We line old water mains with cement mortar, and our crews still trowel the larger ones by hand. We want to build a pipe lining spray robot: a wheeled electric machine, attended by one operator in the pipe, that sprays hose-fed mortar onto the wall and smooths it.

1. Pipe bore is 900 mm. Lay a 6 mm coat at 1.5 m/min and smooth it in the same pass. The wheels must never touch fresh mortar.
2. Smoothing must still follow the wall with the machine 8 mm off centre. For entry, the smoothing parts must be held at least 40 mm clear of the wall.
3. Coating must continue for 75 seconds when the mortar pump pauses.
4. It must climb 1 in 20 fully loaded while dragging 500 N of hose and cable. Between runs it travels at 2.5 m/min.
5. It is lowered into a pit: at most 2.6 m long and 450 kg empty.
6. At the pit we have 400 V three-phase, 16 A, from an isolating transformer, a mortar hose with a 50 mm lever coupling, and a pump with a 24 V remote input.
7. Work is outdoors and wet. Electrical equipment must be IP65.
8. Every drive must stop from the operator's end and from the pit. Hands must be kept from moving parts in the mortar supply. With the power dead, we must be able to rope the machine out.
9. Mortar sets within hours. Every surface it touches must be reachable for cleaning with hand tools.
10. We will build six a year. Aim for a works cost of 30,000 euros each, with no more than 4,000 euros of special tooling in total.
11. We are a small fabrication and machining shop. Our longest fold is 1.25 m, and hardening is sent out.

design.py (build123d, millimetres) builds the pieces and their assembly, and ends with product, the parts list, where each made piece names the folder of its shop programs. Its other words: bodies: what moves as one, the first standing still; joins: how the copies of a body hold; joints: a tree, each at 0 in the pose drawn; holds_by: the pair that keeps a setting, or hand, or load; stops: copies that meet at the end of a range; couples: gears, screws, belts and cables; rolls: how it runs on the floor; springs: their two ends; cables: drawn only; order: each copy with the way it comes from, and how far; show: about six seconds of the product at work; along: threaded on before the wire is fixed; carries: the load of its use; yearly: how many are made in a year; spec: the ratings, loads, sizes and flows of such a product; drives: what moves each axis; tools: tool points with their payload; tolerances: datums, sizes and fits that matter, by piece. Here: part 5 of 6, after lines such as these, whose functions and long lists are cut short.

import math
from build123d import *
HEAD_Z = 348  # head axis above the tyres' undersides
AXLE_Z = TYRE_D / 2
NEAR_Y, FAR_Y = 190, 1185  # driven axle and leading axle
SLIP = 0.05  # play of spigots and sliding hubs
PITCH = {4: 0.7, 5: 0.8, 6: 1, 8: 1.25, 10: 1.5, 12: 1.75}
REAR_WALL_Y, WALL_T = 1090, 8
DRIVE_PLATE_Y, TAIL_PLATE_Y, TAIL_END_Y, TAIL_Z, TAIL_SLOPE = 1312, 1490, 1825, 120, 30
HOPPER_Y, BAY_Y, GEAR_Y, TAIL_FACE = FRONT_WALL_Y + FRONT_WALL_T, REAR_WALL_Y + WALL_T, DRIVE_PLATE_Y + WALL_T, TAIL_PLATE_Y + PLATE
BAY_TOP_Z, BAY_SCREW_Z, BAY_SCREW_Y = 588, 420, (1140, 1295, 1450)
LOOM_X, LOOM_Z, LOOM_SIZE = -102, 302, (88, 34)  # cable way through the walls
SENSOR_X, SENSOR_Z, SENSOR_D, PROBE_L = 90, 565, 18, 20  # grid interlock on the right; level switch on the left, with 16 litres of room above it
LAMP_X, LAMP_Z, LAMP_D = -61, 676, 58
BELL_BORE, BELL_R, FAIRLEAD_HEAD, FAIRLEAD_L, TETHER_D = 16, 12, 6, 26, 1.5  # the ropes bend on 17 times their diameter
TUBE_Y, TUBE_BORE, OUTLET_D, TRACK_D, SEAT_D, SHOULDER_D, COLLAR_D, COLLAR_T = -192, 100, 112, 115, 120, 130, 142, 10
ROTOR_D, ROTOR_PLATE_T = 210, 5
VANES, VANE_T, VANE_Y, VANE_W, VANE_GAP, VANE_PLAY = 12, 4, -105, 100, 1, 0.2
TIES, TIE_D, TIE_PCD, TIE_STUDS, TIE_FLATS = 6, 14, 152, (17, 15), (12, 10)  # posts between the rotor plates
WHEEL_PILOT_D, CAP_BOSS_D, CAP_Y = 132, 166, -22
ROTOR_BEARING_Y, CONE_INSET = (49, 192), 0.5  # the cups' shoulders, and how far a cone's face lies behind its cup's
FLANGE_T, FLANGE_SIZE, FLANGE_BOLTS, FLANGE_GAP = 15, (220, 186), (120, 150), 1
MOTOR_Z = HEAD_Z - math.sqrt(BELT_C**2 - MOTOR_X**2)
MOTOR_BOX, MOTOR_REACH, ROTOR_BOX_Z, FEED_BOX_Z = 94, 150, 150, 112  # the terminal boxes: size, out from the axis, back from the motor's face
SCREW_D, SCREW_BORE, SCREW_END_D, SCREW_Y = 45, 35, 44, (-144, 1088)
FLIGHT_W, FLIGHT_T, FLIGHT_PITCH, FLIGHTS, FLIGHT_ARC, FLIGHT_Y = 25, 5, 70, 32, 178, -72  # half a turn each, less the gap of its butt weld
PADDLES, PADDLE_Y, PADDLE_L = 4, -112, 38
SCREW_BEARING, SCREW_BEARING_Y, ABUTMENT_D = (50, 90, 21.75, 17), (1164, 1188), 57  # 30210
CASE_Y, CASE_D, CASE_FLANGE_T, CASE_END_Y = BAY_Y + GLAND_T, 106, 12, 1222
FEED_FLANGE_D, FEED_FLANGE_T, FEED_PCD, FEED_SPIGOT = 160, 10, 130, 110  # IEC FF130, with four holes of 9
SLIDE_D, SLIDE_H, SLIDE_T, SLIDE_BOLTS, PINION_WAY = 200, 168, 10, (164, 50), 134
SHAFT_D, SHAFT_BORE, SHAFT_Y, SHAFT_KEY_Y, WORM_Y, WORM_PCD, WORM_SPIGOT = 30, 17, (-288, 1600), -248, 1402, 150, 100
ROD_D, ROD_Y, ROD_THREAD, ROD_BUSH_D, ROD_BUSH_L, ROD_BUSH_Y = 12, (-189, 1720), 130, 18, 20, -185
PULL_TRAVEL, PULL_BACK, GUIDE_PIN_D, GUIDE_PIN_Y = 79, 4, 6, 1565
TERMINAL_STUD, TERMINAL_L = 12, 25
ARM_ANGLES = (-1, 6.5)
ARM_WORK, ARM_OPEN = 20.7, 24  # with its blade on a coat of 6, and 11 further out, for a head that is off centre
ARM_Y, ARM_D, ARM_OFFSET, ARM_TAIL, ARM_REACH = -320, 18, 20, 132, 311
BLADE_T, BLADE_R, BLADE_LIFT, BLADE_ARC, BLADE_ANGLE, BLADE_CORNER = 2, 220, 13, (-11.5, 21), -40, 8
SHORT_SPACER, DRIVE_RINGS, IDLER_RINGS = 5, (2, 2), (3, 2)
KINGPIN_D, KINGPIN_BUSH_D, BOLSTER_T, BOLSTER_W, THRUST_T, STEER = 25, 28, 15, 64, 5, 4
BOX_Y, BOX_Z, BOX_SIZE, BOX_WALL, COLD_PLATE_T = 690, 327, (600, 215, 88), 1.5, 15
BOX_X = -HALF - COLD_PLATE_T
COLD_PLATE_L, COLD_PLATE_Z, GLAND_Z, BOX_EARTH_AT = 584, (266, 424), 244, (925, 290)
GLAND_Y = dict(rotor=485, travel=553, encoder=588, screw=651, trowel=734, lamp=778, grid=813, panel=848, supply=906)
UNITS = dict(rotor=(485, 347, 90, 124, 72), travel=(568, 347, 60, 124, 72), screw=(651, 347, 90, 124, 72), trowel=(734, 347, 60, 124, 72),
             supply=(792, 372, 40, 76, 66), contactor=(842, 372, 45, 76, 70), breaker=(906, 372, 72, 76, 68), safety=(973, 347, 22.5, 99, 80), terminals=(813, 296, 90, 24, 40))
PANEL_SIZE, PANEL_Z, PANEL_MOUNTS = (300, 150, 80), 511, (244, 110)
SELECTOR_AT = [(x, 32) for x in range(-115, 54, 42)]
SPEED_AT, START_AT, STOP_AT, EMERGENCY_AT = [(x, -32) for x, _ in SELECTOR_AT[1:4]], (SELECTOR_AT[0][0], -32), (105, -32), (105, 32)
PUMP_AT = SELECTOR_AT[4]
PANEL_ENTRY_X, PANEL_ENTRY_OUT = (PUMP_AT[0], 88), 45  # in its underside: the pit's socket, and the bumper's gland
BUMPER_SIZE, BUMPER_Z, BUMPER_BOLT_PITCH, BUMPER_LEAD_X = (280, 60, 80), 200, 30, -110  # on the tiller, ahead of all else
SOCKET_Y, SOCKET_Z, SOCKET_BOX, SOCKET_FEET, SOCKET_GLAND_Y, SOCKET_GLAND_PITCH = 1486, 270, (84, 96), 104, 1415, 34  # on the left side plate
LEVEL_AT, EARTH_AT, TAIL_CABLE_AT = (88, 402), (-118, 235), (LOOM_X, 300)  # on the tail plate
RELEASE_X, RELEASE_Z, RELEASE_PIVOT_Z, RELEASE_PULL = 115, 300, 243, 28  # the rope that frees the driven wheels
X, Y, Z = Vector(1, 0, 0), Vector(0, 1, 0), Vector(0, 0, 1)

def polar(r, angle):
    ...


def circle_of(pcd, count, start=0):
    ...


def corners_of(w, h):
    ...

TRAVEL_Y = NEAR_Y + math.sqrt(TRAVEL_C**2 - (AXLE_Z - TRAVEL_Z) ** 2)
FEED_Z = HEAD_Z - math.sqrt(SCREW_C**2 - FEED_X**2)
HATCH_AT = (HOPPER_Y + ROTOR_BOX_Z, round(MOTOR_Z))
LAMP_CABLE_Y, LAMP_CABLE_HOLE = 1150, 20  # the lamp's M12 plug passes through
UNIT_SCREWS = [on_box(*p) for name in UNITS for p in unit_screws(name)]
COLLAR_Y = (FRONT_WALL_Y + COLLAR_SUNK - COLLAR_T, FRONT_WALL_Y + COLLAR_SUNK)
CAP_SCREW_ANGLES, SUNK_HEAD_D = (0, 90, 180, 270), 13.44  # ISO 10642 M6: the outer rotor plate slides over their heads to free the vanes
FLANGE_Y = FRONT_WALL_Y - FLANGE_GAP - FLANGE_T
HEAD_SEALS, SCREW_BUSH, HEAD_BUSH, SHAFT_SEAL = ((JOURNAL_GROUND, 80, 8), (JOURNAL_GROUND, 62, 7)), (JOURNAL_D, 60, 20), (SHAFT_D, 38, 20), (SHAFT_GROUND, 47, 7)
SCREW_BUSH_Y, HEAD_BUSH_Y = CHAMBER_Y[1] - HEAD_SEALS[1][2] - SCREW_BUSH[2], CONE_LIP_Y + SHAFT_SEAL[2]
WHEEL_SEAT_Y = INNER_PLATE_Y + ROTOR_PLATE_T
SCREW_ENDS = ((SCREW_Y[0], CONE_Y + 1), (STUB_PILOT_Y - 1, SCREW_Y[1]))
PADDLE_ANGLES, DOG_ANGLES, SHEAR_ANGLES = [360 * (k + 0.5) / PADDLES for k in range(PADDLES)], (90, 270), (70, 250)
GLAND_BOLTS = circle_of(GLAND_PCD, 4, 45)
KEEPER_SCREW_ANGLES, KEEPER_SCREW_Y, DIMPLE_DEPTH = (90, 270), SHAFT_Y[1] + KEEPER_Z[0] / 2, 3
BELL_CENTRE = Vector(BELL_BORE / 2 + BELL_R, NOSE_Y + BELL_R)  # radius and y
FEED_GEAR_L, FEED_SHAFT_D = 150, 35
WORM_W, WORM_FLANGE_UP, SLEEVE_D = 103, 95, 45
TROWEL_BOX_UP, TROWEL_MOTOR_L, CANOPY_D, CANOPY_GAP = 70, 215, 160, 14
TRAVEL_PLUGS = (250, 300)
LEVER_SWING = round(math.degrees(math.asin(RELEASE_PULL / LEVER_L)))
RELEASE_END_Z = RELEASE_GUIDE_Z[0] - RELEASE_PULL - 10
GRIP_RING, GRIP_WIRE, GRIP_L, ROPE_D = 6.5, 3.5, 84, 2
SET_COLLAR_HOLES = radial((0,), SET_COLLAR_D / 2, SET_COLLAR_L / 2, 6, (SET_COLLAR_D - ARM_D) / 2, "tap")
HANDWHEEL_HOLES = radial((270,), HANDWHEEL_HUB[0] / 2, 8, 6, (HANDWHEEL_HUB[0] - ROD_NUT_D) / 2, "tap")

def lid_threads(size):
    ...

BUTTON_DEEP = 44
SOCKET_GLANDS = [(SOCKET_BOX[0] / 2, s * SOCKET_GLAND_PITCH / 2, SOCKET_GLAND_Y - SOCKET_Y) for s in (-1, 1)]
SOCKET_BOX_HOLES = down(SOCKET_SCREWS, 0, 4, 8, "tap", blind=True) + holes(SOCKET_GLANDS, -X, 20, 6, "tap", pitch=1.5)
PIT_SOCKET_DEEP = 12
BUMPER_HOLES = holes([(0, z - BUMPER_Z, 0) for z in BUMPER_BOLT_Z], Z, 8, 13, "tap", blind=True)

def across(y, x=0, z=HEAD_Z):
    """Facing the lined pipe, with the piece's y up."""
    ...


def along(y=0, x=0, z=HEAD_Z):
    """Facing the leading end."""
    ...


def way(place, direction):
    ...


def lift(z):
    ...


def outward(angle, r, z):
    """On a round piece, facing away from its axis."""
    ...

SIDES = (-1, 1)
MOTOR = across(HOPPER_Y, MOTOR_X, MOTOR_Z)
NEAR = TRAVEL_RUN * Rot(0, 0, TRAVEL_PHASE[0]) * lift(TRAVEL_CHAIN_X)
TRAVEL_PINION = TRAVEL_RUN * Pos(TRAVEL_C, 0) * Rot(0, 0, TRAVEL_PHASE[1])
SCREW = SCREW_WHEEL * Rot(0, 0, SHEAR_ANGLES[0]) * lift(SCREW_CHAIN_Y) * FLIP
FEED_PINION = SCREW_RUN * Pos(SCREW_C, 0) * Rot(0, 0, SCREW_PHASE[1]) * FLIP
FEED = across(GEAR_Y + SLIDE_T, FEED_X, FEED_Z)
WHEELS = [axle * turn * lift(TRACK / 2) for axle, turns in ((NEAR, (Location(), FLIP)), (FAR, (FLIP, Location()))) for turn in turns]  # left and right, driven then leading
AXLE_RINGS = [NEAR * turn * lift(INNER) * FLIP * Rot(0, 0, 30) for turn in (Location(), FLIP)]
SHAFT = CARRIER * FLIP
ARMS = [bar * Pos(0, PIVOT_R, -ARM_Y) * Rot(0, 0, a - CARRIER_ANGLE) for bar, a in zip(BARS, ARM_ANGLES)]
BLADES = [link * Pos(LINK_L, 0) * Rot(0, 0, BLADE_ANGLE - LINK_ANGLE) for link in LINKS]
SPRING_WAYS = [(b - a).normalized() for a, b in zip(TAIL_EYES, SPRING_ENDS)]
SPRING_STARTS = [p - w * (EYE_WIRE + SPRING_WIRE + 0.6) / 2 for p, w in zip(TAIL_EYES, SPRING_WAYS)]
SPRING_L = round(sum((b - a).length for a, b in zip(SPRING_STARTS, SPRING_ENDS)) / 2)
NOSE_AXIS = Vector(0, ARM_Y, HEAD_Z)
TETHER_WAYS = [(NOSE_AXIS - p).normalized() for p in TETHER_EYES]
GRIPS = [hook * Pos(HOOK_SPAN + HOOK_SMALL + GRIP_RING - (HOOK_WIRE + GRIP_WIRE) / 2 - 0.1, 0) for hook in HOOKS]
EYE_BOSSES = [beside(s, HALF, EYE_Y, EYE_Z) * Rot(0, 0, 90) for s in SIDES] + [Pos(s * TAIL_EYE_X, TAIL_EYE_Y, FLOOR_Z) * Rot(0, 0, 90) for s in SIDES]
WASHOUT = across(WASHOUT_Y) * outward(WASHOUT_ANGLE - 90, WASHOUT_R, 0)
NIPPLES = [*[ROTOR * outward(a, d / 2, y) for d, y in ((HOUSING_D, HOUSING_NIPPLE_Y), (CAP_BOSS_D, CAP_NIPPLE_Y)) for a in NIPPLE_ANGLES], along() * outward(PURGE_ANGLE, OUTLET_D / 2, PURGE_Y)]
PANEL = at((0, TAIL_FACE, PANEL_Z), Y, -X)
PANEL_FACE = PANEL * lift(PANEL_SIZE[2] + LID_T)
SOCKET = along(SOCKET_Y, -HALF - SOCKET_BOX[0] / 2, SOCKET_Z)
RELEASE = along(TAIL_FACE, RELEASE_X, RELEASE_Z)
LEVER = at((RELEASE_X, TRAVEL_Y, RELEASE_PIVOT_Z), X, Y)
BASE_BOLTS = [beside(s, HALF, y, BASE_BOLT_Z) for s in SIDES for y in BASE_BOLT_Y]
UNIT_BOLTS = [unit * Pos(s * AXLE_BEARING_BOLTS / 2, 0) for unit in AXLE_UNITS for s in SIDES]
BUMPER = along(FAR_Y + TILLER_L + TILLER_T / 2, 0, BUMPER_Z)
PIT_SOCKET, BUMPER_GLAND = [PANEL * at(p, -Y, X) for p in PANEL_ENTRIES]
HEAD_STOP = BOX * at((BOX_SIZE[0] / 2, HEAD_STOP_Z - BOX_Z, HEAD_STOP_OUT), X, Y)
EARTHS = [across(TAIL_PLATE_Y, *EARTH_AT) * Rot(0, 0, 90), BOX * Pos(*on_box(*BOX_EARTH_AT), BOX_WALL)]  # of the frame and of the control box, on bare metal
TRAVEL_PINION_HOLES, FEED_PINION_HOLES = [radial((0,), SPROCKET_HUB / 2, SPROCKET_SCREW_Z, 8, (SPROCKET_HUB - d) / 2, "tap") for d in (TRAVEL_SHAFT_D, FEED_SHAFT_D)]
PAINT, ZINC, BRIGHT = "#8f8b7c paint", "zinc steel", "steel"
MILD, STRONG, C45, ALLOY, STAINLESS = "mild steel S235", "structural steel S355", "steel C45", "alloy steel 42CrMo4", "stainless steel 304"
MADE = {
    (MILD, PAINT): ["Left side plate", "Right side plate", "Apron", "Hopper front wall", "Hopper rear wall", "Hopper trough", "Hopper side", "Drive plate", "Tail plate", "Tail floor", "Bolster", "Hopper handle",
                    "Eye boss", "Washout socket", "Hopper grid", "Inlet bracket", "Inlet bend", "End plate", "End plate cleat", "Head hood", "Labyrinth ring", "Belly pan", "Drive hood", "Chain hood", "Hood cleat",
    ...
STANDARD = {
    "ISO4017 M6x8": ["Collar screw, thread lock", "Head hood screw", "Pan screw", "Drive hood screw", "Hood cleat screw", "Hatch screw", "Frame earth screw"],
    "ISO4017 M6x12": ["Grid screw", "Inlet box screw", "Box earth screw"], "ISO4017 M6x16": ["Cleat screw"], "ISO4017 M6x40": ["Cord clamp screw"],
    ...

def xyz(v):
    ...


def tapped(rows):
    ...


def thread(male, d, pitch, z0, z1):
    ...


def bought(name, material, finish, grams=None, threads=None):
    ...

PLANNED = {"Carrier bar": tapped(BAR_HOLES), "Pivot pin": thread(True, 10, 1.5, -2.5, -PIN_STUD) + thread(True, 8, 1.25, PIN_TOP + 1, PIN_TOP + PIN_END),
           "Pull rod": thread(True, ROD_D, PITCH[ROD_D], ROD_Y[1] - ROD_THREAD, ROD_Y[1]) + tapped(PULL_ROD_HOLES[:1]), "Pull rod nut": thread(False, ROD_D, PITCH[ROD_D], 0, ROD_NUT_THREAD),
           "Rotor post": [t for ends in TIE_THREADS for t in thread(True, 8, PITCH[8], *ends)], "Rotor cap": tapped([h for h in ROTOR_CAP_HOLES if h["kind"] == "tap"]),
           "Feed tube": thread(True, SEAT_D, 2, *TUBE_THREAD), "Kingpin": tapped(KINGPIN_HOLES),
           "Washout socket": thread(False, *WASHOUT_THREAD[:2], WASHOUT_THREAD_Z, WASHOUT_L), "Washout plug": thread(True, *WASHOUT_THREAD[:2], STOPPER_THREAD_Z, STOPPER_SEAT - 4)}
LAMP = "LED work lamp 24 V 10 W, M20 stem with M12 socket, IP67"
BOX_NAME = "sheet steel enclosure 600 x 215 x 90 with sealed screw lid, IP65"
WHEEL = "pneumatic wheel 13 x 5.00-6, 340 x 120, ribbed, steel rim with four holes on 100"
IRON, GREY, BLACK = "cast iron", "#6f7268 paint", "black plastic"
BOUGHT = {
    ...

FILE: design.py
    "Axle sprocket": bought("sprocket 10B-1, 30 teeth, bore 35, cross drilled", C45, "blackened steel"),
    "Screw sprocket": bought("sprocket 12B-1, 26 teeth, bore 48, cross drilled", C45, "blackened steel"),
    "Travel pinion": bought("sprocket 10B-1, 21 teeth, bore 30 with keyway", C45, "blackened steel", threads=tapped(TRAVEL_PINION_HOLES)),
    "Feed pinion": bought("sprocket 12B-1, 20 teeth, bore 35 with keyway", C45, "blackened steel", threads=tapped(FEED_PINION_HOLES)),
    "Travel chain": bought("roller chain 10B-1, 94 links", "steel", BRIGHT, 1420), "Feed chain": bought("roller chain 12B-1, 40 links, with self-lubricating bushes", "steel", BRIGHT, 880),  # 2 kN at the rated torque, 23 MPa on its pins
    "Handwheel": bought("disc handwheel 100, bore 20, without handle", "aluminium", "black paint", threads=tapped(HANDWHEEL_HOLES)),
    "Set collar": bought("set collar DIN 705 A 18", "steel", ZINC, threads=tapped(SET_COLLAR_HOLES)),
    "Snap hook": bought("snap hook DIN 5299 C, 60 x 6", "steel", ZINC), "Rope grip": bought("rope grip with eye, for 1.5 mm wire rope", "zinc", ZINC),
    "Rope terminal": bought("stud terminal M6, swaged on two 1.5 mm wire ropes 7 x 19, 1.2 kN each", "stainless steel 316", "stainless steel", threads=thread(True, 6, 1, 0, -TERMINAL_STUD)),
    "Tiller knob": bought("ball knob DIN 319, 40, M10", "bakelite", BLACK, threads=thread(False, 10, 1.5, 0, 18)),
    "Clamping lever": bought("clamping lever 78, M10 x 20", "zinc", "black paint", threads=thread(True, 10, 1.5, 0, -20)),
    "Rim": bought(WHEEL, "steel", PAINT, 1500), "Tyre": bought(WHEEL, "rubber", "#85806f rubber", 1900),
    "Control box": bought(BOX_NAME, "steel", PAINT, 3500, tapped(lid_threads(BOX_SIZE))), "Control box lid": bought("lid with gasket for the enclosure 600 x 215", "steel", PAINT, 1700),
    "Panel box": bought("sheet steel enclosure 300 x 150 x 80 with sealed screw lid, IP66", "steel", PAINT, 1300, tapped(lid_threads(PANEL_SIZE))),
    "Panel lid": bought("lid with gasket for the enclosure 300 x 150", "steel", PAINT, 600), **dict.fromkeys(("Panel sealing washer", "Box washer"), bought("bonded seal washer M6, 6.2 x 11 x 1.5", "steel", ZINC)),
    "Inlet box": bought("surface box for a 16 A IEC 60309 panel inlet, two M20 entries, IP67", "PA6 V0", "light grey plastic", 220, tapped(SOCKET_BOX_HOLES)),
    "Cord clamp": bought("clamp DIN 3015, light series, for 14 mm", "PP", BLACK, 30),
    "Rotor inverter": bought("cold-plate inverter 3 kW, 400 V, 7.2 A, with safe torque off", "PC-ABS V0", "dark grey plastic", 1100),
    "Feed inverter": bought("cold-plate inverter 2.2 kW, 400 V, 5.6 A, with safe torque off", "PC-ABS V0", "dark grey plastic", 1050),
    "Travel inverter": bought("cold-plate inverter 0.75 kW, 400 V, 2.3 A, with safe torque off, encoder input and brake output", "PC-ABS V0", "dark grey plastic", 750),
    "Trowel inverter": bought("cold-plate inverter 0.55 kW, 400 V, 1.7 A, with safe torque off and encoder input", "PC-ABS V0", "dark grey plastic", 700),
    "Power supply": bought("power supply 400 V to 24 V, 2.5 A, fused", "PC-ABS V0", "light grey plastic", 300),
    "Contactor": bought("contactor, three poles, 18 A, coil 24 V, with mirror contact", "PA6-GF30 V0", "light grey plastic", 350),
    "Safety relay": bought("safety relay 24 V, two channels with cross-fault detection, monitored start, four safety contacts, PL e", "PA6 V0", "yellow plastic", 190),
    "Safety bumper": bought("safety bumper 280 x 60 x 80, 24 V, two positively opened contacts, IP65", "rubber EPDM", "black rubber", 900, tapped(BUMPER_HOLES)),
    "Pit socket": bought("panel socket M12, eight poles, 24 V 2 A, M20 x 1.5, IP67", "brass", "nickel", 30, thread(True, 20, 1.5, 0, -7)),
    "Circuit breaker": bought("residual current circuit breaker with overload protection C16, 30 mA type B, four poles, 400 V 16 A", "PA6-GF30 V0", "white plastic", 480),
    "Terminal strip": bought("terminal strip, 14 ways, 4 mm2", "PA6 V0", "light grey plastic", 110),
    **dict.fromkeys(("Cable gland", "Feed cable gland"), bought("brass cable gland M20 x 1.5, 6 to 13", "brass", "nickel", 40, thread(True, 20, 1.5, 0, -7))),
    "Earth lug": bought("crimp ring terminal M6, 1.5-2.5 mm2", "copper", "tin"), "Earth lock washer": bought("serrated lock washer DIN 6798 A M6", "spring steel", ZINC),
    **dict.fromkeys(("Gland nut", "Panel gland nut"), bought("brass lock nut M20 x 1.5", "brass", "nickel", threads=thread(False, 20, 1.5, 0, 4))),
    "Breather": bought("enclosure vent with membrane, M20 x 1.5", "PA6", "#8f8b7c plastic", 20, thread(True, 20, 1.5, 0, -7)),
    "Loom grommet": bought("oval rubber grommet 88 x 34", "rubber", "black rubber"),
    "Lamp cable grommet": bought("push-in rubber grommet for a 20 hole, cable 6, slit", "rubber", "black rubber"),
    "Lamp body": bought(LAMP, "aluminium", GREY, 160, thread(True, 20, 1.5, 0, -18)), "Lamp glass": bought(LAMP, "glass", "#fff1d0 plastic", 70),
    "Grid switch": bought("inductive safety switch M18 x 1, 24 V, two outputs, IP67", "brass", "nickel", 60, thread(True, SENSOR_D, 1, -WALL_T, 36)),
    "Level switch": bought("capacitive level switch M18 x 1 for media that cling, 24 V, with relay contact and delay, IP67", "stainless steel 316", "stainless steel", 90, thread(True, SENSOR_D, 1, -WALL_T, 36)),
    **dict.fromkeys(("Emergency stop button", "Head stop button"), bought("latching emergency stop button 22 mm, 24 V, two breaking contacts, with clamp, IP66", "PA6", "red plastic", 70)),
    "Start button": bought("push button 22 mm, 24 V, with clamp, IP66", "PA6", "green plastic", 45),
    "Stop button": bought("push button 22 mm, 24 V, breaking contact, with clamp, IP66", "PA6", BLACK, 45),
    "Run selector": bought("selector switch 22 mm, 24 V, 0-1, with clamp, IP66", "PA6", BLACK, 55),
    "Direction selector": bought("selector switch 22 mm, 24 V, reverse-0-forward, sprung back from reverse, with clamp, IP66", "PA6", BLACK, 65),
    "Speed potentiometer": bought("potentiometer 10 k with knob, 22 mm, with clamp, IP66", "PA6", BLACK, 45),
    "Power inlet": bought("panel inlet IEC 60309, 400 V 16 A, five poles, IP67", "PA6", "red plastic", 170),
    "Roll indicator": bought("ball inclinometer, 10 degrees each way", "acrylic", "yellow plastic", 30),
}


def copies(name, *numbers):
    """copies("Vane", 12) names the first twelve; copies("Vane", 3, 6) the third to the sixth."""
    first, last = (1, 1) if not numbers else (1, *numbers) if len(numbers) == 1 else numbers
    return [f"{name}-{k}" for k in range(first, last + 1)]


def each(*names):
    """Names, or (name, count) and (name, first, last), as one list of copies."""
    return [c for n in names for c in (copies(n) if isinstance(n, str) else copies(*n))]


def share(k, *names):
    """The k-th of two like sets; a name has one copy in each, or (name, so many)."""
    return [c for n, per in [(n, 1) if isinstance(n, str) else n for n in names] for c in copies(n, k * per + 1, (k + 1) * per)]


def join(kind, host, *guests):
    return [[g, host if "-" in host[-3:] else host + "-1", kind] for g in each(*guests)]


def put(names, come=None, travel=None, **more):
    names = [names] if isinstance(names, str) else names
    step = {"put": [n if n[0] == "@" or n[-1].isdigit() else n + "-1" for n in names], **more}
    return {**step, "from": xyz(come), "travel": travel} if come is not None else step


def fit(name, places, travel, first=1, flip=1):
    """Steps that put each copy in along its own axis."""
    ways = {}
    for k, place in enumerate(places):
        ways.setdefault(tuple(xyz(way(place, Z * flip))), []).append(f"{name}-{first + k}")
    return [put(names, come, travel) for come, names in ways.items()]


def reach_in(name, places, back, aside=0, up=400):
    """Steps for copies that go in between walls: down (or up) beside their hole, across to it, and in along their axis."""
    paths = [[xyz(way(p, Z * back)), *([[math.copysign(aside, p.position.X), 0, 0]] if aside else []), [0, 0, up]] for p in places]
    return [put(f"{name}-{k + 1}", path=path) for k, path in enumerate(paths)]


def group(name, *steps):
    return {"group": name, "steps": [s for step in steps for s in (step if isinstance(step, list) else [step])]}


def route(d, *points, finish="black rubber", body="carriage"):
    return {"d": d, "finish": finish, "through": [[body, xyz(p), xyz(Vector(w).normalized())] for p, w in points]}


GLAND_IN, GLAND_OUT = BOX_X - 7, BOX_X + 24
UNIT_LOW = UNITS["rotor"][1] - UNITS["rotor"][3] / 2
PANEL_CHAIN = [STOP_AT, EMERGENCY_AT, *reversed(SELECTOR_AT), START_AT, *SPEED_AT]  # as the panel cable's cores run from one to the next
INLET_ENTRIES = [(SOCKET * Pos(g)).position for g in SOCKET_GLANDS]  # for the frame's earth, and for the supply


def from_box(name, end_z=UNIT_LOW, out=41):
    """From a unit's lower terminals out through its gland."""
    y = GLAND_Y[name]
    return ([((GLAND_IN - out, y, end_z), -Z)] + ([((GLAND_IN - out, y, GLAND_Z + out), -Z)] if end_z > GLAND_Z + out + 1 else [])
            + [((GLAND_IN, y, GLAND_Z), X), ((GLAND_OUT, y, GLAND_Z), X)])


def loom(name, z, end_y):
    """Up from a gland into its lane, and along that through the walls."""
    y = GLAND_Y[name]
    return [((LOOM_X + 8, y + 45, GLAND_Z + 0.3 * (z - GLAND_Z)), (0, 1, (z - GLAND_Z) / 90)), ((LOOM_X, y + 160, z), Y), ((LOOM_X, end_y, z), Y)]


def jumper(a, b, d, x, up, inset=10):
    """A loop of cores between two units, over (1) or under (-1) them."""
    (y0, z0), (y1, z1) = [(UNITS[n][0] + s * (UNITS[n][2] / 2 - inset), UNITS[n][1] + up * UNITS[n][3] / 2) for n, s in ((a, -1), (b, 1))]
    r = 3.3 * d
    spread = max(0, r - (y0 - y1) / 2)
    y0, y1, z = y0 + spread, y1 - spread, (z0 + z1) / 2 + up * r
    tops = [(y0 + y1) / 2] if spread else [y0 - r, y1 + r]
    return route(d, ((x, y0, z0), Z * up), *[((x, y, z), -Y) for y in tops], ((x, y1, z1), Z * -up))


def from_lug(place):
    return (place * Pos(22, 0, 2.8)).position, way(place, X)


def button_back(place):
    return (PANEL_FACE * Pos(*place, -BUTTON_DEEP)).position


def button_side(place):
    """On the underside of a button's contact block."""
    return (PANEL * Pos(place[0], place[1] - 10.5, PANEL_ENTRY_OUT)).position


def button_link(a, b):
    p, q = button_back(a), button_back(b)
    return route(5, (p, -Y), ((p + q) / 2 - Y * (q - p).length / 2, q - p), (q, Y))


def to_inlet(entry, bend):
    """Round a bend into a gland of the inlet box, and on to the inlet's terminals."""
    return [(entry + Vector(24 + bend, -bend), Y), (entry + X * 24, -X), (entry - X * 5, -X), ((SOCKET * Pos(0, 0.6 * (SOCKET_Z - entry.Z), -26)).position, Y)]

def tether(k):
    """From an arm's grip round the bell mouth to the pull rod."""
    out, grip, r = -TETHER_WAYS[k], (GRIPS[k] * Pos(GRIP_L, 0)).position, BELL_R + TETHER_D / 2 + 0.1
    spot = lambda p: xyz(out * p.X + Vector(0, p.Y, HEAD_Z))
    heading = lambda angle: xyz(out * polar(1, angle).X + Y * polar(1, angle).Y)
    reach = Vector((grip - NOSE_AXIS).length, ARM_Y) - BELL_CENTRE
    lean = math.degrees(math.atan2(reach.Y, reach.X) + math.asin(r / reach.length))
    return {"d": TETHER_D, "finish": "steel", "through": [
        [ARM_BODIES[k], xyz(grip), heading(180 + lean)], *[["carrier", spot(BELL_CENTRE + polar(r, a)), heading(a - 90)] for a in (270 + lean, 225, 180)],
        ["pull rod", spot(Vector(TETHER_D / 2 + 0.1, ROD_Y[0] - TERMINAL_L)), heading(90)]]}


ARM_BODIES, IDLER_BODIES = ("upper arm", "lower arm"), ("left leading wheel", "right leading wheel")
ARM_SET = ["Pivot block", ("Pivot bush", 2), "Arm rod", "Tail block", ("Block set screw", 2), ("Set collar", 4), "Tether collar", ("Collar screw, thread lock", 5), "Spring eye", "Tether eye", "Snap hook",
           "Rope grip", "Knuckle", "Blade holder", "Knuckle bolt", "Knuckle nut", "Blade", "Blade rib", "Blade bolt", "Blade nut"]
PANEL_DEVICES = ["Emergency stop button", "Start button", "Stop button", ("Run selector", 3), ("Direction selector", 2), ("Speed potentiometer", 3)]
ROD_PITCH = PITCH[ROD_D]
PULL_WORK = PULL_TRAVEL * (ARM_WORK - ARM_ANGLES[0]) / (ARM_OPEN - ARM_ANGLES[0])  # paid out when the blades reach the coat


def arm_steps(k):
    arm, one = ARMS[k], lambda name: f"{name}-{k + 1}"
    tail, outer, front = way(arm, -X), way(arm, Y), -Y
    collar = lambda n: put(f"Set collar-{4 * k + n}", tail, 200)
    return [group(one("pivot"), put(one("Pivot block")), put(f"Pivot bush-{2 * k + 1}", Y, 20), put(f"Pivot bush-{2 * k + 2}", front, 20)),
            group(one("blade"), put(one("Blade")), put(one("Blade rib"), way(BLADES[k], -Y), 30)),
            group(ARM_BODIES[k], put(one("Arm rod")), put(one("Knuckle"), -tail, 30), put(one("Tether collar"), tail, 430), collar(4), put("@" + one("pivot"), tail, 200), collar(3), collar(2),
                  put(one("Tail block"), tail, 90), collar(1), put(share(k, ("Block set screw", 2)), Y, 15), put(share(k, ("Collar screw, thread lock", 5)), outer, 15),
                  put([one("Spring eye"), one("Tether eye")], -outer, 15), put(one("Blade holder"), Y, 20), put(one("Knuckle bolt"), front, 45), put(one("Knuckle nut"), Y, 20),
                  put("@" + one("blade"), Y, 80), put(one("Blade bolt"), front, 70), put(one("Blade nut"), path=[[0, 20, 0], xyz(way(BLADES[k], -Y) * 30), [0, 120, 0]])),
            put("@" + ARM_BODIES[k], front, 120), put(one("Pivot washer"), front, 20), put(one("Pivot nut"), front, 20)]


def wheel_steps(k):
    out, n, idler = X * SIDES[k % 2], k % 2 + 1, k > 1
    rings = lambda j: [f"Wheel bearing inner ring-{j}", f"Wheel bearing outer ring-{j}"]
    name, (inside, outside) = ("Idler track spacer", IDLER_RINGS) if idler else ("Short track spacer", DRIVE_RINGS)
    spacers = [put(c, out, 100) for c in share(n - 1, (name, inside + outside))]
    hub = ([group(f"idler {n}", put(f"Idler hub-{n}"), put(rings(2 * n - 1), -out, 20), put(f"Idler spacer-{n}", out, 60), put(rings(2 * n), out, 20)), *spacers[:inside], put(f"@idler {n}", out, 90)] if idler else
           [put(f"Long track spacer-{n}", out, 180), *spacers[:inside], put(f"Axle key-{n}", way(NEAR, X), 15), put(f"Drive hub-{n}", out, 100)])
    return [*hub, *spacers[inside:], put(f"Axle end washer-{k + 1}", out, 10), put(f"Axle end bolt, thread lock-{k + 1}", out, 30), put([f"Rim-{k + 1}", f"Tyre-{k + 1}"], out, 130), put(copies("Wheel bolt, thread lock", 4 * k + 1, 4 * k + 4), out, 80)]


# The face on which a piece seats, and the round that centres it
DATUMS = {"Feed tube": [[(COLLAR_D + SHOULDER_D) / 4, 0, COLLAR_Y[1]], [COLLAR_D / 2, 0, sum(COLLAR_Y) / 2]],
          "Screw tube": [[(SCREW_END_D + SCREW_BORE) / 4, 0, SCREW_Y[1]], [SCREW_END_D / 2, 0, sum(SCREW_ENDS[1]) / 2]],
          "Rotor cap": [[TIE_PCD / 2, 0, WHEEL_SEAT_Y], [(WHEEL_PILOT_D - SLIP) / 2, 0, WHEEL_SEAT_Y - 2]],
          "Inner rotor plate": [[ROTOR_D / 2 - 3, 0, ROTOR_PLATE_T], [WHEEL_PILOT_D / 2, 0, ROTOR_PLATE_T / 2]]}

product = {
    "name": "Centrifugal mortar pipe lining robot",
    "yearly": 6,
    "pieces": {**{n: {"folder": n.lower().replace(" ", "_"), "material": m, "finish": f, **({"threads": PLANNED[n]} if n in PLANNED else {})} for (m, f), names in MADE.items() for n in names},
               **{n: {"bought": size} for size, names in STANDARD.items() for n in names}, **BOUGHT},
    "bodies": {
        "carriage": [],
        "near axle": each("Drive axle", "Axle sprocket", "Sprocket pin", ("Axle bearing set screw", 4), ("Wheel bolt, thread lock", 8), ("Short track spacer", 2 * sum(DRIVE_RINGS)),
                          *[(n, 2) for n in ("Axle key", "Axle bearing ring", "Drive hub", "Long track spacer", "Rim", "Tyre", "Axle end washer", "Axle end bolt, thread lock")]),
        "travel pinion": each("Travel gear shaft", "Travel pinion", "Travel pinion set screw"),
        "steering": each("Leading axle", ("Axle slot cover", 2), "Kingpin", "Kingpin bolt, thread lock", "Tiller", "Tiller knob", "Knob bolt", "Safety bumper", ("Bumper bolt", 2), ("Clamp washer", 2), "Clamping lever", ("Idler spacer", 2),
                         ("Idler track spacer", 2 * sum(IDLER_RINGS)), ("Wheel bearing inner ring", 4), ("Axle end washer", 3, 4), ("Axle end bolt, thread lock", 3, 4)),
        **{body: share(k, "Idler hub", ("Wheel bearing outer ring", 2)) + share(k + 2, "Rim", "Tyre", ("Wheel bolt, thread lock", 4)) for k, body in enumerate(IDLER_BODIES)},
        "screw": each("Screw tube", ("Screw flight", FLIGHTS), ("Agitator paddle", PADDLES), ("Drive dog", 2), "Screw nose", "Screw stub", "Socket O-ring", "Screw retainer, thread lock",
                      ("Screw bearing cone", 2), "Screw lock nut", "Screw sprocket", ("Shear screw, thread lock", 2)),
        "feed pinion": each("Feed gear shaft", "Feed pinion", "Feed pinion set screw"),
        "rotor": each("Rotor housing", ("Rotor bearing cup", 2), "Rotor cap", "Rotor pulley", "Rotor front seal", "Rotor second seal", "Rotor rear seal", ("Rotor cap screw, thread lock", 6),
                      ("Rotor pulley screw, thread lock", 6), ("Grease nipple", 4), "Inner rotor plate", "Outer rotor plate", ("Vane", VANES), ("Rotor post", TIES), ("Rotor post nut", TIES)),
        "motor shaft": each("Rotor motor shaft", "Motor pulley", "Pulley set screw"),
        "carrier": each("Trowel shaft", "Trowel gear sleeve", "Sleeve set screw", "Carrier hub", "Rope fairlead", "Hub set screw", "Hub disc", "Nut keeper",
                        *[(n, 2) for n in ("Shaft key", "Keeper set screw", "Rod bush", "Disc screw, thread lock", "Carrier bar", "Inner bar bolt, thread lock", "Outer bar bolt, thread lock", "Anchor bar", "Anchor bolt", "Anchor nut",
                                           "Pivot pin", "Pivot stud nut", "Pivot washer", "Pivot nut", "Trowel spring")]),
        "handwheel": each("Pull rod nut", "Handwheel", "Handwheel set screw"),
        "pull rod": each("Pull rod", "Guide pin", "Rope terminal"),
        "release": each("Release handle"),
        "clutch": each("Clutch lever"),
        **{body: share(k, *ARM_SET) for k, body in enumerate(ARM_BODIES)},
    },
    "joins": [
        *[j for side in ("Left side plate", "Right side plate") for j in join("weld", side, "Apron", "Hopper front wall", "Hopper rear wall", "Drive plate", "Tail plate", "Tail floor", ("Bolster", 2))],
        *[j for sheet in each("Hopper trough", ("Hopper side", 2)) for j in join("weld", sheet, "Hopper front wall", "Hopper rear wall")],
        *join("weld", "Hopper trough", ("Hopper side", 2), "Washout socket"), *join("weld", "Hopper side-2", "Hopper handle", ("Handle foot", 2)),
        *join("weld", "Hopper handle", ("Handle foot", 2)), *join("weld", "Hopper front band", "Hopper front wall", ("Hopper side", 2), "Lifting lug"),
        *join("weld", "Inlet cover", "Hopper side", "Hopper rear wall"), *join("weld", "Tail plate", "Shaft guard"), *join("weld", "Drive hood", "Hood cleat"),
        *join("weld", "Tail floor", "Hopper rear wall", "Drive plate", "Tail plate", ("Eye boss", 3, 4)), *join("weld", "Left side plate", "Eye boss"), *join("weld", "Right side plate", ("Eye boss", 2, 2)),
        *join("weld", "End plate", ("End plate cleat", 2), "Labyrinth ring"), *join("weld", "Inlet bend", "Inlet bracket", "Hose coupling"), *join("weld", "Tiller", "Kingpin"),
        *join("weld", "Hopper side-1", "Weld nut"), *join("weld", "Hopper side-2", ("Weld nut", 2, 3)), *join("weld", "Travel base", ("Base cheek", 2)),
        *join("weld", "Screw tube", ("Screw flight", FLIGHTS), ("Agitator paddle", PADDLES), ("Drive dog", 2)), *join("press", "Screw tube", "Screw nose"),
        *[j for k in (1, 2) for j in ([f"Knuckle-{k}", f"Arm rod-{k}", "weld"], [f"Blade rib-{k}", f"Blade-{k}", "weld"], [f"Snap hook-{k}", f"Tether eye-{k}", "linked"],
                                      [f"Rope grip-{k}", f"Snap hook-{k}", "linked"], [f"Kingpin bush-{k}", f"Bolster-{k}", "press"])],
        *[j for k in (1, 2) for j in join("press", f"Pivot block-{k}", ("Pivot bush", 2 * k - 1, 2 * k)) + join("press", f"Idler hub-{k}", ("Wheel bearing outer ring", 2 * k - 1, 2 * k))],
        *join("press", "Rotor housing", ("Rotor bearing cup", 2)), *join("press", "Hopper front wall", "Collar dowel"), *join("press", "Rotor cap", "Rotor front seal", "Rotor second seal"),
        *join("press", "Rotor pulley", "Rotor rear seal"), *join("press", "Deflector cone", "Screw bush", "Screw head seal", "Screw second seal", "Head bush", "Trowel shaft seal"),
        *join("press", "Seal gland", "Gland purged seal", "Gland seal", "Screw bearing seal"), *join("press", "Screw bearing housing", ("Screw bearing cup", 2), "Screw rear seal"), *join("press", "Screw stub", ("Screw bearing cone", 2)),
        *join("press", "Trowel shaft", ("Rod bush", 2)), *join("press", "Pull rod", "Guide pin"), *join("press", "Drive axle", "Sprocket pin"), *join("press", "Carrier hub", "Rope fairlead"),
        *join("press", "Leading axle", ("Axle slot cover", 2)),
        *join("snap", "Hopper rear wall", "Loom grommet"), *join("snap", "Drive plate", ("Loom grommet", 2, 2)), *join("snap", "Drive hood", "Lamp cable grommet"),
        *join("snap", "Washout plug", "Washout seal ring"), *join("snap", "Screw stub", "Socket O-ring"),
        *join("glue", "Lamp body", "Lamp glass"),  # as the lamp is sold
        *join("clamp", "Panel lid", *PANEL_DEVICES), *join("clamp", "Control box", "Head stop button"),
    ],
    "joints": [
        {"name": "travel", "type": "hinge", "on": "carriage", "moves": "near axle", "at": [0, NEAR_Y, AXLE_Z], "axis": [-1, 0, 0]},
        {"name": "travel pinion", "type": "hinge", "on": "carriage", "moves": "travel pinion", "at": xyz(TRAVEL_PINION.position), "axis": [-1, 0, 0]},
        {"name": "steering", "type": "hinge", "on": "carriage", "moves": "steering", "at": [0, FAR_Y, AXLE_Z], "axis": [0, 0, 1], "range": [-STEER, STEER], "holds_by": ["Clamp washer-1", "Tail floor-1"]},
        *[{"name": body, "type": "hinge", "on": "steering", "moves": body, "at": xyz(frame.position), "axis": [-1, 0, 0]} for body, frame in zip(IDLER_BODIES, WHEELS[2:])],
        {"name": "screw", "type": "hinge", "on": "carriage", "moves": "screw", "at": [0, sum(SCREW_BEARING_Y) / 2, HEAD_Z], "axis": [0, 1, 0]},
        {"name": "feed pinion", "type": "hinge", "on": "carriage", "moves": "feed pinion", "at": xyz(FEED_PINION.position), "axis": [0, 1, 0]},
        {"name": "rotor", "type": "hinge", "on": "carriage", "moves": "rotor", "at": [0, sum(ROTOR_BEARING_Y) / 2, HEAD_Z], "axis": [0, 1, 0]},
        {"name": "motor shaft", "type": "hinge", "on": "carriage", "moves": "motor shaft", "at": xyz(MOTOR.position), "axis": [0, 1, 0]},
        {"name": "carrier", "type": "hinge", "on": "carriage", "moves": "carrier", "at": [0, HEAD_BUSH_Y + HEAD_BUSH[2] / 2, HEAD_Z], "axis": [0, -1, 0]},
        {"name": "handwheel", "type": "hinge", "on": "carrier", "moves": "handwheel", "at": [0, SHAFT_Y[1], HEAD_Z], "axis": [0, 1, 0], "range": [-PULL_BACK * 360 / ROD_PITCH, PULL_TRAVEL * 360 / ROD_PITCH]},
        {"name": "pull rod", "type": "slide", "on": "carrier", "moves": "pull rod", "at": [0, GUIDE_PIN_Y, HEAD_Z], "axis": [0, -1, 0], "range": [-PULL_BACK, PULL_TRAVEL]},
        *[{"name": body, "type": "hinge", "on": "carrier", "moves": body, "at": xyz(arm.position), "axis": [0, -1, 0], "range": [-(ARM_OPEN - a) * PULL_BACK / PULL_TRAVEL, ARM_OPEN - a]}
          for body, arm, a in zip(ARM_BODIES, ARMS, ARM_ANGLES)],
        {"name": "release", "type": "slide", "on": "carriage", "moves": "release", "at": xyz(RELEASE.position), "axis": [0, 1, 0], "range": [0, RELEASE_PULL], "holds_by": ["Release handle-1", "Release guide-1"]},
        {"name": "clutch", "type": "hinge", "on": "carriage", "moves": "clutch", "at": xyz(LEVER.position), "axis": [-1, 0, 0], "range": [0, LEVER_SWING]},
    ],
    "stops": [*[{"joint": "steering", "at": s * STEER, "between": ["Clamping lever-1", "Tail floor-1"]} for s in SIDES],
              *[{"joint": "pull rod", "at": end, "between": ["Guide pin-1", "Trowel shaft-1"]} for end in (-PULL_BACK, PULL_TRAVEL)],
              *[{"joint": "release", "at": end, "between": ["Release handle-1", "Release guide-1"]} for end in (0, RELEASE_PULL)]],
    "couples": [
        {"follows": "travel pinion", "drive": "travel", "between": ["Travel pinion-1", "Axle sprocket-1"], "belt": "Travel chain-1"},
        {"follows": "feed pinion", "drive": "screw", "between": ["Feed pinion-1", "Screw sprocket-1"], "belt": "Feed chain-1"},
        {"follows": "motor shaft", "drive": "rotor", "between": ["Motor pulley-1", "Rotor pulley-1"], "belt": "V-belt-1"},
        {"follows": "pull rod", "drive": "handwheel", "ratio": ROD_PITCH / 360, "between": ["Pull rod-1", "Pull rod nut-1"]},
        # A rope runs from the rod's terminal to each arm. Paid out, each arm follows its spring until its blade lies on the coat, and its rope then hangs slack.
        *[{"follows": body, "drive": "pull rod", "ratio": (ARM_OPEN - a) / PULL_TRAVEL, "cable": True} for body, a in zip(ARM_BODIES, ARM_ANGLES)],
        {"follows": "clutch", "drive": "release", "ratio": LEVER_SWING / RELEASE_PULL, "cable": True},
    ],
    "rolls": {"along": [0, 1, 0], "wheels": [["travel", "Tyre-1"], ["travel", "Tyre-2"], [IDLER_BODIES[0], "Tyre-3"], [IDLER_BODIES[1], "Tyre-4"]], "driven_by": "travel"},
    "springs": [{"copy": f"Trowel spring-{k + 1}", "from": [ARM_BODIES[k], xyz(p)], "to": ["carrier", xyz(p + w * SPRING_L)]} for k, (p, w) in enumerate(zip(SPRING_STARTS, SPRING_WAYS))],
    # The inverters limit the torque to the peaks, and run the screw on to 180 rpm at 76 Hz, at constant power.
    "drives": [
        {"joint": "travel", "by": ["Travel gear motor-1", "Travel gear shaft-1"], "rated": 200, "peak": 300, "speed": 18, "brake": True},
        {"joint": "screw", "by": ["Feed gear motor-1", "Feed gear shaft-1"], "rated": 160, "peak": 240, "speed": 715},
        {"joint": "rotor", "by": ["Rotor motor-1", "Rotor motor shaft-1"], "rated": 16, "peak": 24, "speed": 10500},
        {"joint": "carrier", "by": ["Trowel gear motor-1", "Trowel gear sleeve-1"], "rated": 80, "peak": 110, "speed": 168},
    ],
    "tools": [{"on": f"Blade-{k + 1}", "at": xyz((p * Pos(0, BLADE_LIFT)).position), "payload_kg": 7} for k, p in enumerate(BLADES)],  # the wall's push on a blade at rest
    "carries": [{"on": ["Hopper trough-1"], "newtons": 1300}],  # 60 litres of mortar
    # Rail 400 V three-phase, 16 A, from an isolating transformer with earth continuity monitor at the pit, as work in a steel pipe asks: trailing cable, cord clamp, power inlet in its box, 5 x 2.5 mm2,
    #   30 mA type B residual current breaker, contactor, four inverters. Earth goes to the earth screws of frame and box and, in each cable, to each motor.
    #   Rotor inverter: rotor motor, 6.3 A, 4 x 2.5 mm2. Feed inverter: feed motor, 4.8 A, 4 x 2.5 mm2. Trowel inverter: trowel motor, 1.1 A, and its encoder, hybrid cable.
    #   Travel inverter: travel motor, 1.4 A, and its brake, 4 x 1 + 2 x 0.5 mm2; the encoder has its own screened cable.
    # Rail 24 V, 2.5 A: power supply, fed ahead of the contactor, to the terminal strip. From there: lamp, 0.4 A, 2 x 0.75 mm2; brake, 0.8 A, through the travel inverter's output; safety relay and
    #   contactor, 0.4 A; grid switch, 4 x 0.34 mm2; and the panel, 25 x 0.25 mm2, from which the level switch, the bumper (4 x 0.34 mm2 each) and the pit socket are fed.
    # Stop circuit, two channels (ISO 13849, category 3): grid switch, the emergency stops on panel and control box, bumper and, through the pit socket, the pit's emergency stop lie in series on both
    #   inputs of the safety relay. Its contacts open both safe torque off inputs of all four inverters and, apart from these, the contactor, whose mirror contact it monitors. The brake falls in; the lamp stays on.
    #   The start button resets the relay only while all five selectors stand at 0, and starts no drive; the stop button takes the run inputs' supply away until the next start.
    #   Each selector then works its inverter's run inputs: rotor and trowels 0-1, screw and travel forward, or reverse while held. The screw's forward input passes the rotor inverter's at-speed relay.
    #   Three potentiometers set the speeds of screw, travel and trowels.
    # Pump loop, 24 V from the mortar pump's remote input, through the pit socket and a lead along the trailing cable: pump selector, level switch and the safety relay's fourth contact in series.
    #   So the pump stops at a full hopper, at each trip of the stop circuit, and if the lead parts.
    "cables": [
        tether(0), tether(1),
        {"d": ROPE_D, "finish": "steel", "through": [[body, [RELEASE_X, y, RELEASE_Z], [0, 1, 0]] for body, y in
                                                     (("clutch", round(TRAVEL_Y, 3)), ("carriage", REAR_WALL_Y), ("carriage", GEAR_Y), ("release", TAIL_FACE + RELEASE_END_Z))]},
        route(12, *from_box("rotor"), ((-55, 480, 277), (1, -0.1, 0)), ((60, 466, 277), (1, -0.1, 0)), ((116, HATCH_AT[0], 221), -Z), ((116, HATCH_AT[0], MOTOR_Z + MOTOR_BOX / 2), -Z)),
        route(9, *from_box("travel"), ((-100, 595, 236), (0, 1, -0.2)), ((-104, 720, 219), Y), ((-104, TRAVEL_Y + TRAVEL_PLUGS[0] - 36, 219), Y), ((-68, TRAVEL_Y + TRAVEL_PLUGS[0], 219), X)),
        route(6, *from_box("encoder"), ((-116, 612, 238), (0, 1, -0.3)), ((-118, 720, 219), Y), ((-118, TRAVEL_Y + TRAVEL_PLUGS[1] - 50, 219), Y), ((-68, TRAVEL_Y + TRAVEL_PLUGS[1], 219), X)),
        route(12, *from_box("screw"), *loom("screw", 329, GEAR_Y + 10), ((LOOM_X, TAIL_PLATE_Y - 10, TAIL_CABLE_AT[1]), Y), ((LOOM_X, TAIL_FACE + 25, TAIL_CABLE_AT[1]), Y),
              ((LOOM_X, GEAR_Y + SLIDE_T + FEED_GEAR_L + FEED_BOX_Z, FEED_Z + MOTOR_BOX / 2), -Z)),
        route(10, *from_box("trowel"), *loom("trowel", 316, BAY_Y + 10), ((-80, 1200, 385), (0.1, 0.5, 1)), ((-20, WORM_Y - 35, HEAD_Z + WORM_FLANGE_UP + TROWEL_BOX_UP), Y)),
        route(6, *from_box("lamp", UNIT_LOW - 1, 34), *loom("lamp", 306, BAY_Y + 5), ((-124, LAMP_CABLE_Y, 360), Z), ((LAMP_X, LAMP_CABLE_Y, BAY_TOP_Z - 15), Z), ((LAMP_X, LAMP_CABLE_Y, LAMP_Z - 34), Z),
              ((LAMP_X, BAY_Y + 18, LAMP_Z), -Y)),
        route(6, *from_box("grid", UNIT_LOW - 1, 34), *loom("grid", 298, BAY_Y + 15), ((-126, 1172, 360), Z), ((20, 1205, 545), (1, 0, 0.3)), ((SENSOR_X, BAY_Y + 48, SENSOR_Z), -Y)),
        route(10, *from_box("panel", UNIT_LOW - 1, 34), *loom("panel", 288, GEAR_Y + 5), ((-124, 1385, 375), Z), (button_back(STOP_AT) - Y * 70, Y), (button_back(STOP_AT), Y)),
        route(12, *from_box("supply", UNITS["breaker"][1] - UNITS["breaker"][3] / 2), *loom("supply", 275, BAY_Y + 10), ((LOOM_X + 6, GEAR_Y, 274), (0.1, 1, -0.1)), *to_inlet(INLET_ENTRIES[1], 37)),
        route(6, ((-SENSOR_X, BAY_Y + 48, SENSOR_Z), Y), (button_back(PUMP_AT) - Y * 75, Y), (button_back(PUMP_AT), Y)),
        route(5, ((PIT_SOCKET * lift(-PIT_SOCKET_DEEP)).position, Z), (button_side(PUMP_AT), Z)),
        {"d": 6, "finish": "black rubber", "through": [["steering", xyz((BUMPER * Pos(BUMPER_LEAD_X, 0)).position), xyz(-Y)],
                                                       *route(6, ((BUMPER_LEAD_X, 1700, 300), (0, -1, 0.3)), ((BUMPER_GLAND * lift(30)).position, Z), ((BUMPER_GLAND * lift(-10)).position, Z),
                                                              ((BUMPER_GLAND * Pos(-4, 0, -45)).position, Z), (button_side(EMERGENCY_AT), Z))["through"]]},
        *[button_link(a, b) for a, b in zip(PANEL_CHAIN, PANEL_CHAIN[1:])],
        route(4, from_lug(EARTHS[1]), ((BOX_X - 12, UNITS["terminals"][0] + UNITS["terminals"][2] / 2, BOX_EARTH_AT[1]), -Y), finish="#9bb020 plastic"),
        route(6, from_lug(EARTHS[0]), ((-110, 1462, 287), (0.3, -1, 0)), (INLET_ENTRIES[0] + Vector(44, 20), -Y), *to_inlet(INLET_ENTRIES[0], 20)[1:], finish="#9bb020 plastic"),
        route(6, ((BOX_X - 30, UNITS["terminals"][0] + UNITS["terminals"][2] / 2, UNITS["terminals"][1]), Y), ((BOX_X - 30, UNITS["safety"][0] - 22, UNITS["safety"][1] - UNITS["safety"][3] / 2 - 22), Y),
              ((BOX_X - 30, UNITS["safety"][0], UNITS["safety"][1] - UNITS["safety"][3] / 2), Z)),
        *[jumper(a, b, 6, BOX_X - 55, 1) for a, b in (("breaker", "contactor"), ("contactor", "trowel"), ("trowel", "screw"), ("screw", "travel"), ("travel", "rotor"))],
        jumper("breaker", "supply", 4, BOX_X - 35, 1),
        # From the head's emergency stop down beside the inverters, and along under them to the safety relay
        route(6, ((HEAD_STOP * Pos(-10.5, 0, -25)).position, -Z), ((BOX_X - 68, 415, 290), -Z), ((BOX_X - 68, 449, 256), Y), ((BOX_X - 68, UNITS["safety"][0] - 38, 256), Y),
              ((BOX_X - 68, UNITS["safety"][0], UNITS["safety"][1] - UNITS["safety"][3] / 2), Z)),
        *[jumper(a, b, 4, BOX_X - 68, -1) for a, b in (("trowel", "screw"), ("screw", "travel"), ("travel", "rotor"))], jumper("terminals", "trowel", 4, BOX_X - 20, -1),
        *[route(4, ((BOX_X - 30, UNITS[n][0], UNITS[n][1] - UNITS[n][3] / 2), -Z), ((BOX_X - 30, UNITS[n][0], UNITS["terminals"][1] + UNITS["terminals"][3] / 2), -Z)) for n in ("supply", "contactor")],
    ],
    "order": [
        # The frame is welded on its tabs; the seats of its three walls are then bored and faced in line
        put("Left side plate"), put("Hopper front wall", X, 330), put("Hopper trough", Z, 400),
        *[group(f"hopper side {k + 1}", put(f"Hopper side-{k + 1}"), put(copies("Weld nut", *numbers), -Z, 10)) for k, numbers in enumerate(((1, 1), (2, 3)))], put("@hopper side 1", Y, 20), put("@hopper side 2", X, 60),
        put("Hopper rear wall", X, 330), put("Apron", X, 300), put("Tail floor", X, 300),
        put(each("Drive plate", "Tail plate", ("Bolster", 2)), X, 300), put("Right side plate", X, 60), put("Hopper handle", X, 50), put("Washout socket", way(WASHOUT, Z), 200),
        put(copies("Handle foot", 2), X, 50), put("Hopper front band", -Y, 20), put("Lifting lug", Z, 110), put("Inlet cover", Z, 60), put("Shaft guard", Y, 20), *fit("Eye boss", EYE_BOSSES, 30), put("Loom grommet-1", Y, 20), put("Loom grommet-2", Y, 20),
        # Rotor motor, driven axle and travel drive
        put(["Rotor motor", "Rotor motor shaft"], path=[[0, 75, 0], [0, 0, -300]]), put(copies("Motor washer", 4), -Y, 15), put(copies("Motor bolt, thread lock", 4), -Y, 30),
        put("Motor pulley", path=[[0, -50, 0], [0, 0, 450]]), put("Pulley set screw", X, 20),
        *[put([f"Axle bearing unit-{k}", f"Axle bearing ring-{k}"], Z, 300) for k in (1, 2)], *fit("Axle bearing bolt", UNIT_BOLTS, 50, flip=-1), *reach_in("Axle bearing washer", UNIT_BOLTS, 45),
        *reach_in("Axle bearing nut", UNIT_BOLTS, 45), put("Axle sprocket", Z, 300), put("Drive axle", X, 500), put("Sprocket pin", way(NEAR, X), 80),
        *fit("Axle bearing set screw", [p * outward(a, 0, 0) for p in AXLE_RINGS for a in (0, 120)], 12),
        group("base", put("Travel base"), put(copies("Base cheek", 2), Z, 20)),
        group("travel drive", put(["Travel gear motor", "Travel gear shaft", "Clutch lever"]), put("Travel pinion", X, 40), put("Travel pinion set screw", way(TRAVEL_PINION, X), 25), put("@base", -Z, 60),
              put(copies("Foot bolt, thread lock", 4), -Z, 30)),
        put("@travel drive", -Z, 230), *fit("Base washer", BASE_BOLTS, 10), *fit("Base bolt", BASE_BOLTS, 30),
        put(copies("Chain slider", 2), -Z, 170), put(copies("Slider bolt", 2), X, 30), put("Travel chain", in_place="wound"),
        # Leading axle
        put("Kingpin bush-1", Z, 20), put("Kingpin bush-2", Z, 20), put("Leading axle", X, 460), put(copies("Thrust washer", 2), Y, 60), put("Axle slot cover-1", -X, 170), put("Axle slot cover-2", X, 170),
        # The rotor housing is built on the feed tube
        group("pulley", put("Rotor pulley"), put("Rotor rear seal", -Y, 25)),
        group("cap", put("Rotor cap"), put("Rotor front seal", Y, 55), put("Rotor second seal", Y, 35), fit("Grease nipple", NIPPLES[2:4], 10, first=3)),
        group("housing", put("Rotor housing"), put("Rotor bearing cup-1", -Y, 70), put("Rotor bearing cup-2", Y, 45), put("Rotor bearing cone-2", Y, 45), put("@pulley", Y, 20), put(copies("Rotor pulley screw, thread lock", 6), Y, 45),
              fit("Grease nipple", NIPPLES[:2], 10)),
        group("head", put("Feed tube"), put("Tube flange", -Y, 510), put("@housing", -Y, 480),
              put("Cone spacer", -Y, 400), put("Rotor bearing cone-1", -Y, 240), put("Rotor lock nut", -Y, 210), put("@cap", -Y, 190), put(copies("Rotor cap screw, thread lock", 6), -Y, 30)),
        put("Collar dowel", -Y, 15), put("Collar O-ring", -Y, 15), put("@head", path=[[0, -30, 0], [0, 0, 400]]), *reach_in("Flange bolt, thread lock", [across(FLANGE_Y) * Pos(p) for p in corners_of(*FLANGE_BOLTS)], 30, 50),
        put(copies("V-belt", 2), in_place="wound"),
        # The screw's stub is built into its bearings at the bench; the screw plugs into it from the head
        group("gland", put("Seal gland"), put("Gland purged seal", Y, 50), put("Gland seal", Y, 30), put("Screw bearing seal", Y, 15), put("Gland shim", -Y, 15)),
        group("bearing housing", put("Screw bearing housing"), put("Screw bearing cup-1", -Y, 35), put("Screw bearing cup-2", Y, 40)),
        group("screw bearing", put("Screw stub"), put("Socket O-ring", -Y, 30), put("@gland", Y, 185), put("Screw bearing cone-1", Y, 130), put("@bearing housing", Y, 140), put("Screw bearing cone-2", Y, 85),
              put("Screw lock nut", Y, 62), put("Screw rear seal", Y, 60)),
        put("@screw bearing", path=[[0, 44, 0], [0, 0, 420]]), *reach_in("Gland screw", [along(CASE_Y) * Pos(p) for p in GLAND_BOLTS], 58, 25),
        group("screw", put("Screw tube"), *[put(c, way(SCREW * Rot(0, 0, 180 * k), Y), 60) for k, c in enumerate(copies("Screw flight", FLIGHTS))],
              fit("Drive dog", [SCREW * outward(a, 0, 0) for a in DOG_ANGLES], 20), put("Screw nose", -Y, 35), fit("Agitator paddle", [SCREW * outward(a, 0, 0) for a in PADDLE_ANGLES], 30)),
        put("@screw", -Y, 1300), put("Screw retainer, thread lock", way(SCREW, X), 320),
        put("Screw sprocket", path=[[0, 40, 0], [0, 0, 300]]), *fit("Shear screw, thread lock", [SCREW * outward(a, 0, 0) for a in SHEAR_ANGLES], 25),
        group("feed drive", put(["Feed gear motor", "Feed gear shaft"]), put("Motor slide", -Y, 80),
              *[put(f"Feed motor bolt, thread lock-{k + 1}", path=[[0, 22, 0], xyz(way(FEED, p))]) for k, p in enumerate(circle_of(FEED_PCD, 4, 45))], put("Feed pinion", -Y, 40), put("Feed pinion set screw", way(FEED_PINION, X), 25)),
        put("@feed drive", Y, 620), put(copies("Slide washer", 4), -Y, 10), put(copies("Slide bolt, thread lock", 4), -Y, 25),
        # Trowel drive, head cover and vane wheel
        put(["Trowel gear motor", "Trowel gear sleeve"], path=[[0, 6, 0], [0, 0, 420]]), *reach_in("Trowel motor bolt, thread lock", [across(DRIVE_PLATE_Y) * Pos(p) for p in circle_of(WORM_PCD, 4, 45)], 22, 45), put("Feed chain", in_place="wound"),
        group("head cover", put("End plate"), put(copies("End plate cleat", 2), Y, 20), put("Labyrinth ring", -Y, 20), put("Grease cup", Z, 15)),
        put("@head cover", -Y, 260), put(copies("Cleat screw", 2), -X, 20), put(copies("Cleat screw", 3, 4), X, 20), put("Head hood", Z, 200), put(copies("Head hood screw", 2), -X, 15), put(copies("Head hood screw", 3, 4), X, 15),
        put("Inner rotor plate", -Y, 150), put(copies("Rotor post", TIES), -Y, 160), put(copies("Vane", VANES), -Y, 150), put("Outer rotor plate", -Y, 45), put(copies("Rotor post nut", TIES), -Y, 20),
        group("rod", put("Pull rod"), put("Rope terminal", -Y, 15)),
        group("trowel shaft", put("Trowel shaft"), put("Rod bush-1", -Y, 130), put("Rod bush-2", Y, 25), put("@rod", Y, 1830), put("Guide pin", way(SHAFT, X), 35), put("Shaft key-2", way(SHAFT, X), 10),
              put("Pull rod nut", Y, 125), put("Nut keeper", Y, 150), fit("Keeper set screw", [SHAFT * outward(a, 0, 0) for a in KEEPER_SCREW_ANGLES], 12), put("Handwheel", Y, 115), put("Handwheel set screw", way(SHAFT, -Y), 15)),
        put("@trowel shaft", Y, 2200), put("Sleeve set screw", way(SHAFT, -Y), 350),
        group("deflector", put("Deflector cone"), put("Screw bush", Y, 45), put("Screw second seal", Y, 25), put("Screw head seal", Y, 15), put("Head bush", -Y, 35), put("Trowel shaft seal", -Y, 15),
              fit("Grease nipple", NIPPLES[4:], 10, first=5)),
        put("@deflector", -Y, 145), *fit("Deflector screw, thread lock", [along() * outward(a, 0, 0) for a in CAP_SCREW_ANGLES], 20),
        group("tiller", put("Tiller"), put("Kingpin", Z, 20), put("Tiller knob", Y, 20), put("Knob bolt", -Y, 30), put("Clamp washer-2", Z, 10)), put("@tiller", -Z, 280),
        put("Kingpin bolt, thread lock", path=[[0, -55, 0], [112, 0, 0], [0, 0, 330]]), put("Gland grease nipple", X, 80), put("Clamp washer", Z, 20), put("Clamping lever", Z, 30),
        put("Safety bumper", Y, 20), put(copies("Bumper bolt", 2), -Y, 25),
        # Carrier and arms
        group("carrier", put("Carrier hub"), put("Rope fairlead", -Y, 25), put("Hub disc", -Y, 100), put(copies("Disc screw, thread lock", 2), Y, 25), put(copies("Carrier bar", 2), -Y, 90), put(each(("Inner bar bolt, thread lock", 2), ("Outer bar bolt, thread lock", 2)), -Y, 35),
              put(copies("Anchor bar", 2), -Y, 20), put(copies("Anchor bolt", 2), -Y, 35), put(copies("Anchor nut", 2), Y, 20), put(copies("Pivot pin", 2), -Y, 30), put(copies("Pivot stud nut", 2), Y, 20)),
        put("Shaft key-1", way(SHAFT, X), 10), put("@carrier", -Y, 110), put("Hub set screw", way(SHAFT, -Y), 110), *arm_steps(0), *arm_steps(1),
        *[put(f"Trowel spring-{k + 1}", path=[xyz(way(arm, -X) * 60), xyz(SPRING_WAYS[k] * -40), [0, -100, 0]]) for k, arm in enumerate(ARMS)],
        *[put(f"{name}-{k + 1}", w, 20) for k, w in enumerate(TETHER_WAYS) for name in ("Snap hook", "Rope grip")],
        # Electrics
        group("control box", put("Control box"), put(copies("Cable gland", 9), X, 15), put(copies("Gland nut", 9), -X, 95), put("Breather", Z, 15), put("Gland nut-10", path=[[0, 0, -12], [-90, 0, 0]]), put("Head stop button", -Y, 60), put("Cold plate", X, 20),
              put(each("Rotor inverter", "Travel inverter", "Feed inverter", "Trowel inverter", "Power supply", "Contactor", "Circuit breaker", "Safety relay", "Terminal strip"), -X, 95),
              put(copies("Unit screw", len(UNIT_SCREWS)), -X, 105), put("Earth lug-2", -X, 95), put("Earth lock washer-2", -X, 95), put("Box earth screw", -X, 105)),
        put("@control box", -X, 40), put(copies("Box washer", 4), -X, 95), put(copies("Box screw", 4), -X, 115), put("Control box lid", -X, 20), put(copies("Lid screw", 4), -X, 20),
        put(each("Grid switch", "Level switch"), Y, 35),
        *[step for name in ("Earth lug", "Earth lock washer", "Frame earth screw") for step in reach_in(name, EARTHS[:1], 15)],
        group("panel", put("Panel box"), put(copies("Cable gland", 10, 11), -Y, 15), put(copies("Panel gland nut", 2), Y, 90), put(["Cable gland-12", "Pit socket"], -Z, 20),
              *[put(c, path=[[0, 0, 14], [0, 60, 0]]) for c in copies("Panel gland nut", 3, 4)]),

        put("@panel", Y, 40), put(copies("Panel sealing washer", 4), Y, 90), put(copies("Panel screw", 4), Y, 95),
        group("panel lid", put("Panel lid"), put(each(*PANEL_DEVICES), Y, 50)), put("@panel lid", Y, 50), put(copies("Lid screw", 5, 8), Y, 20),
        put(each("Roll indicator", "Feed cable gland"), Y, 20), put(copies("Tail plate screw", 2), Y, 15), put(["Release guide", "Release handle"], Y, 70),
        group("inlet box", put("Inlet box"), put(copies("Cable gland", 13, 14), X, 15), put("Power inlet", Y, 35), put(copies("Inlet screw", 4), Y, 75)),
        put("@inlet box", -X, 40), put(copies("Inlet box screw", 2), -X, 20), put("Cord clamp", -X, 15), put(copies("Cord clamp screw", 2), -X, 45),
        # Covers, inlet, lamp and wheels
        group("plug", put("Washout plug"), put("Washout seal ring", way(WASHOUT, -Z), 200)), put("@plug", way(WASHOUT, Z), 200),
        put("Belly pan", -Z, 50), put(copies("Pan screw", 5), -X, 15), put(copies("Pan screw", 6, 10), X, 15),
        put("Motor hatch", X, 15), put(copies("Hatch screw", 4), X, 15), group("drive hood", put("Drive hood"), put("Hood cleat", -Z, 15), put("Lamp cable grommet", Z, 15)),
        group("inlet", put("Inlet bend"), put("Inlet bracket", Y, 60), put("Hose coupling", Y, 20), put(["Lamp body", "Lamp glass"], -Y, 25), put("Gland nut-11", Y, 15)),
        put("@inlet", Z, 190), put(copies("Bracket bolt", 2), Y, 20), put("Hopper grid", Z, 180), put(copies("Grid screw", 3), Z, 15),
        put("@drive hood", -X, 260), put("Chain hood", X, 100), put(copies("Drive hood screw", 3), -X, 15), put(copies("Drive hood screw", 4, 6), X, 15), put("Hood cleat screw", Z, 15),
        *fit("Towing eye", EYE_BOSSES, 25), *[step for k in range(4) for step in wheel_steps(k)],
    ],
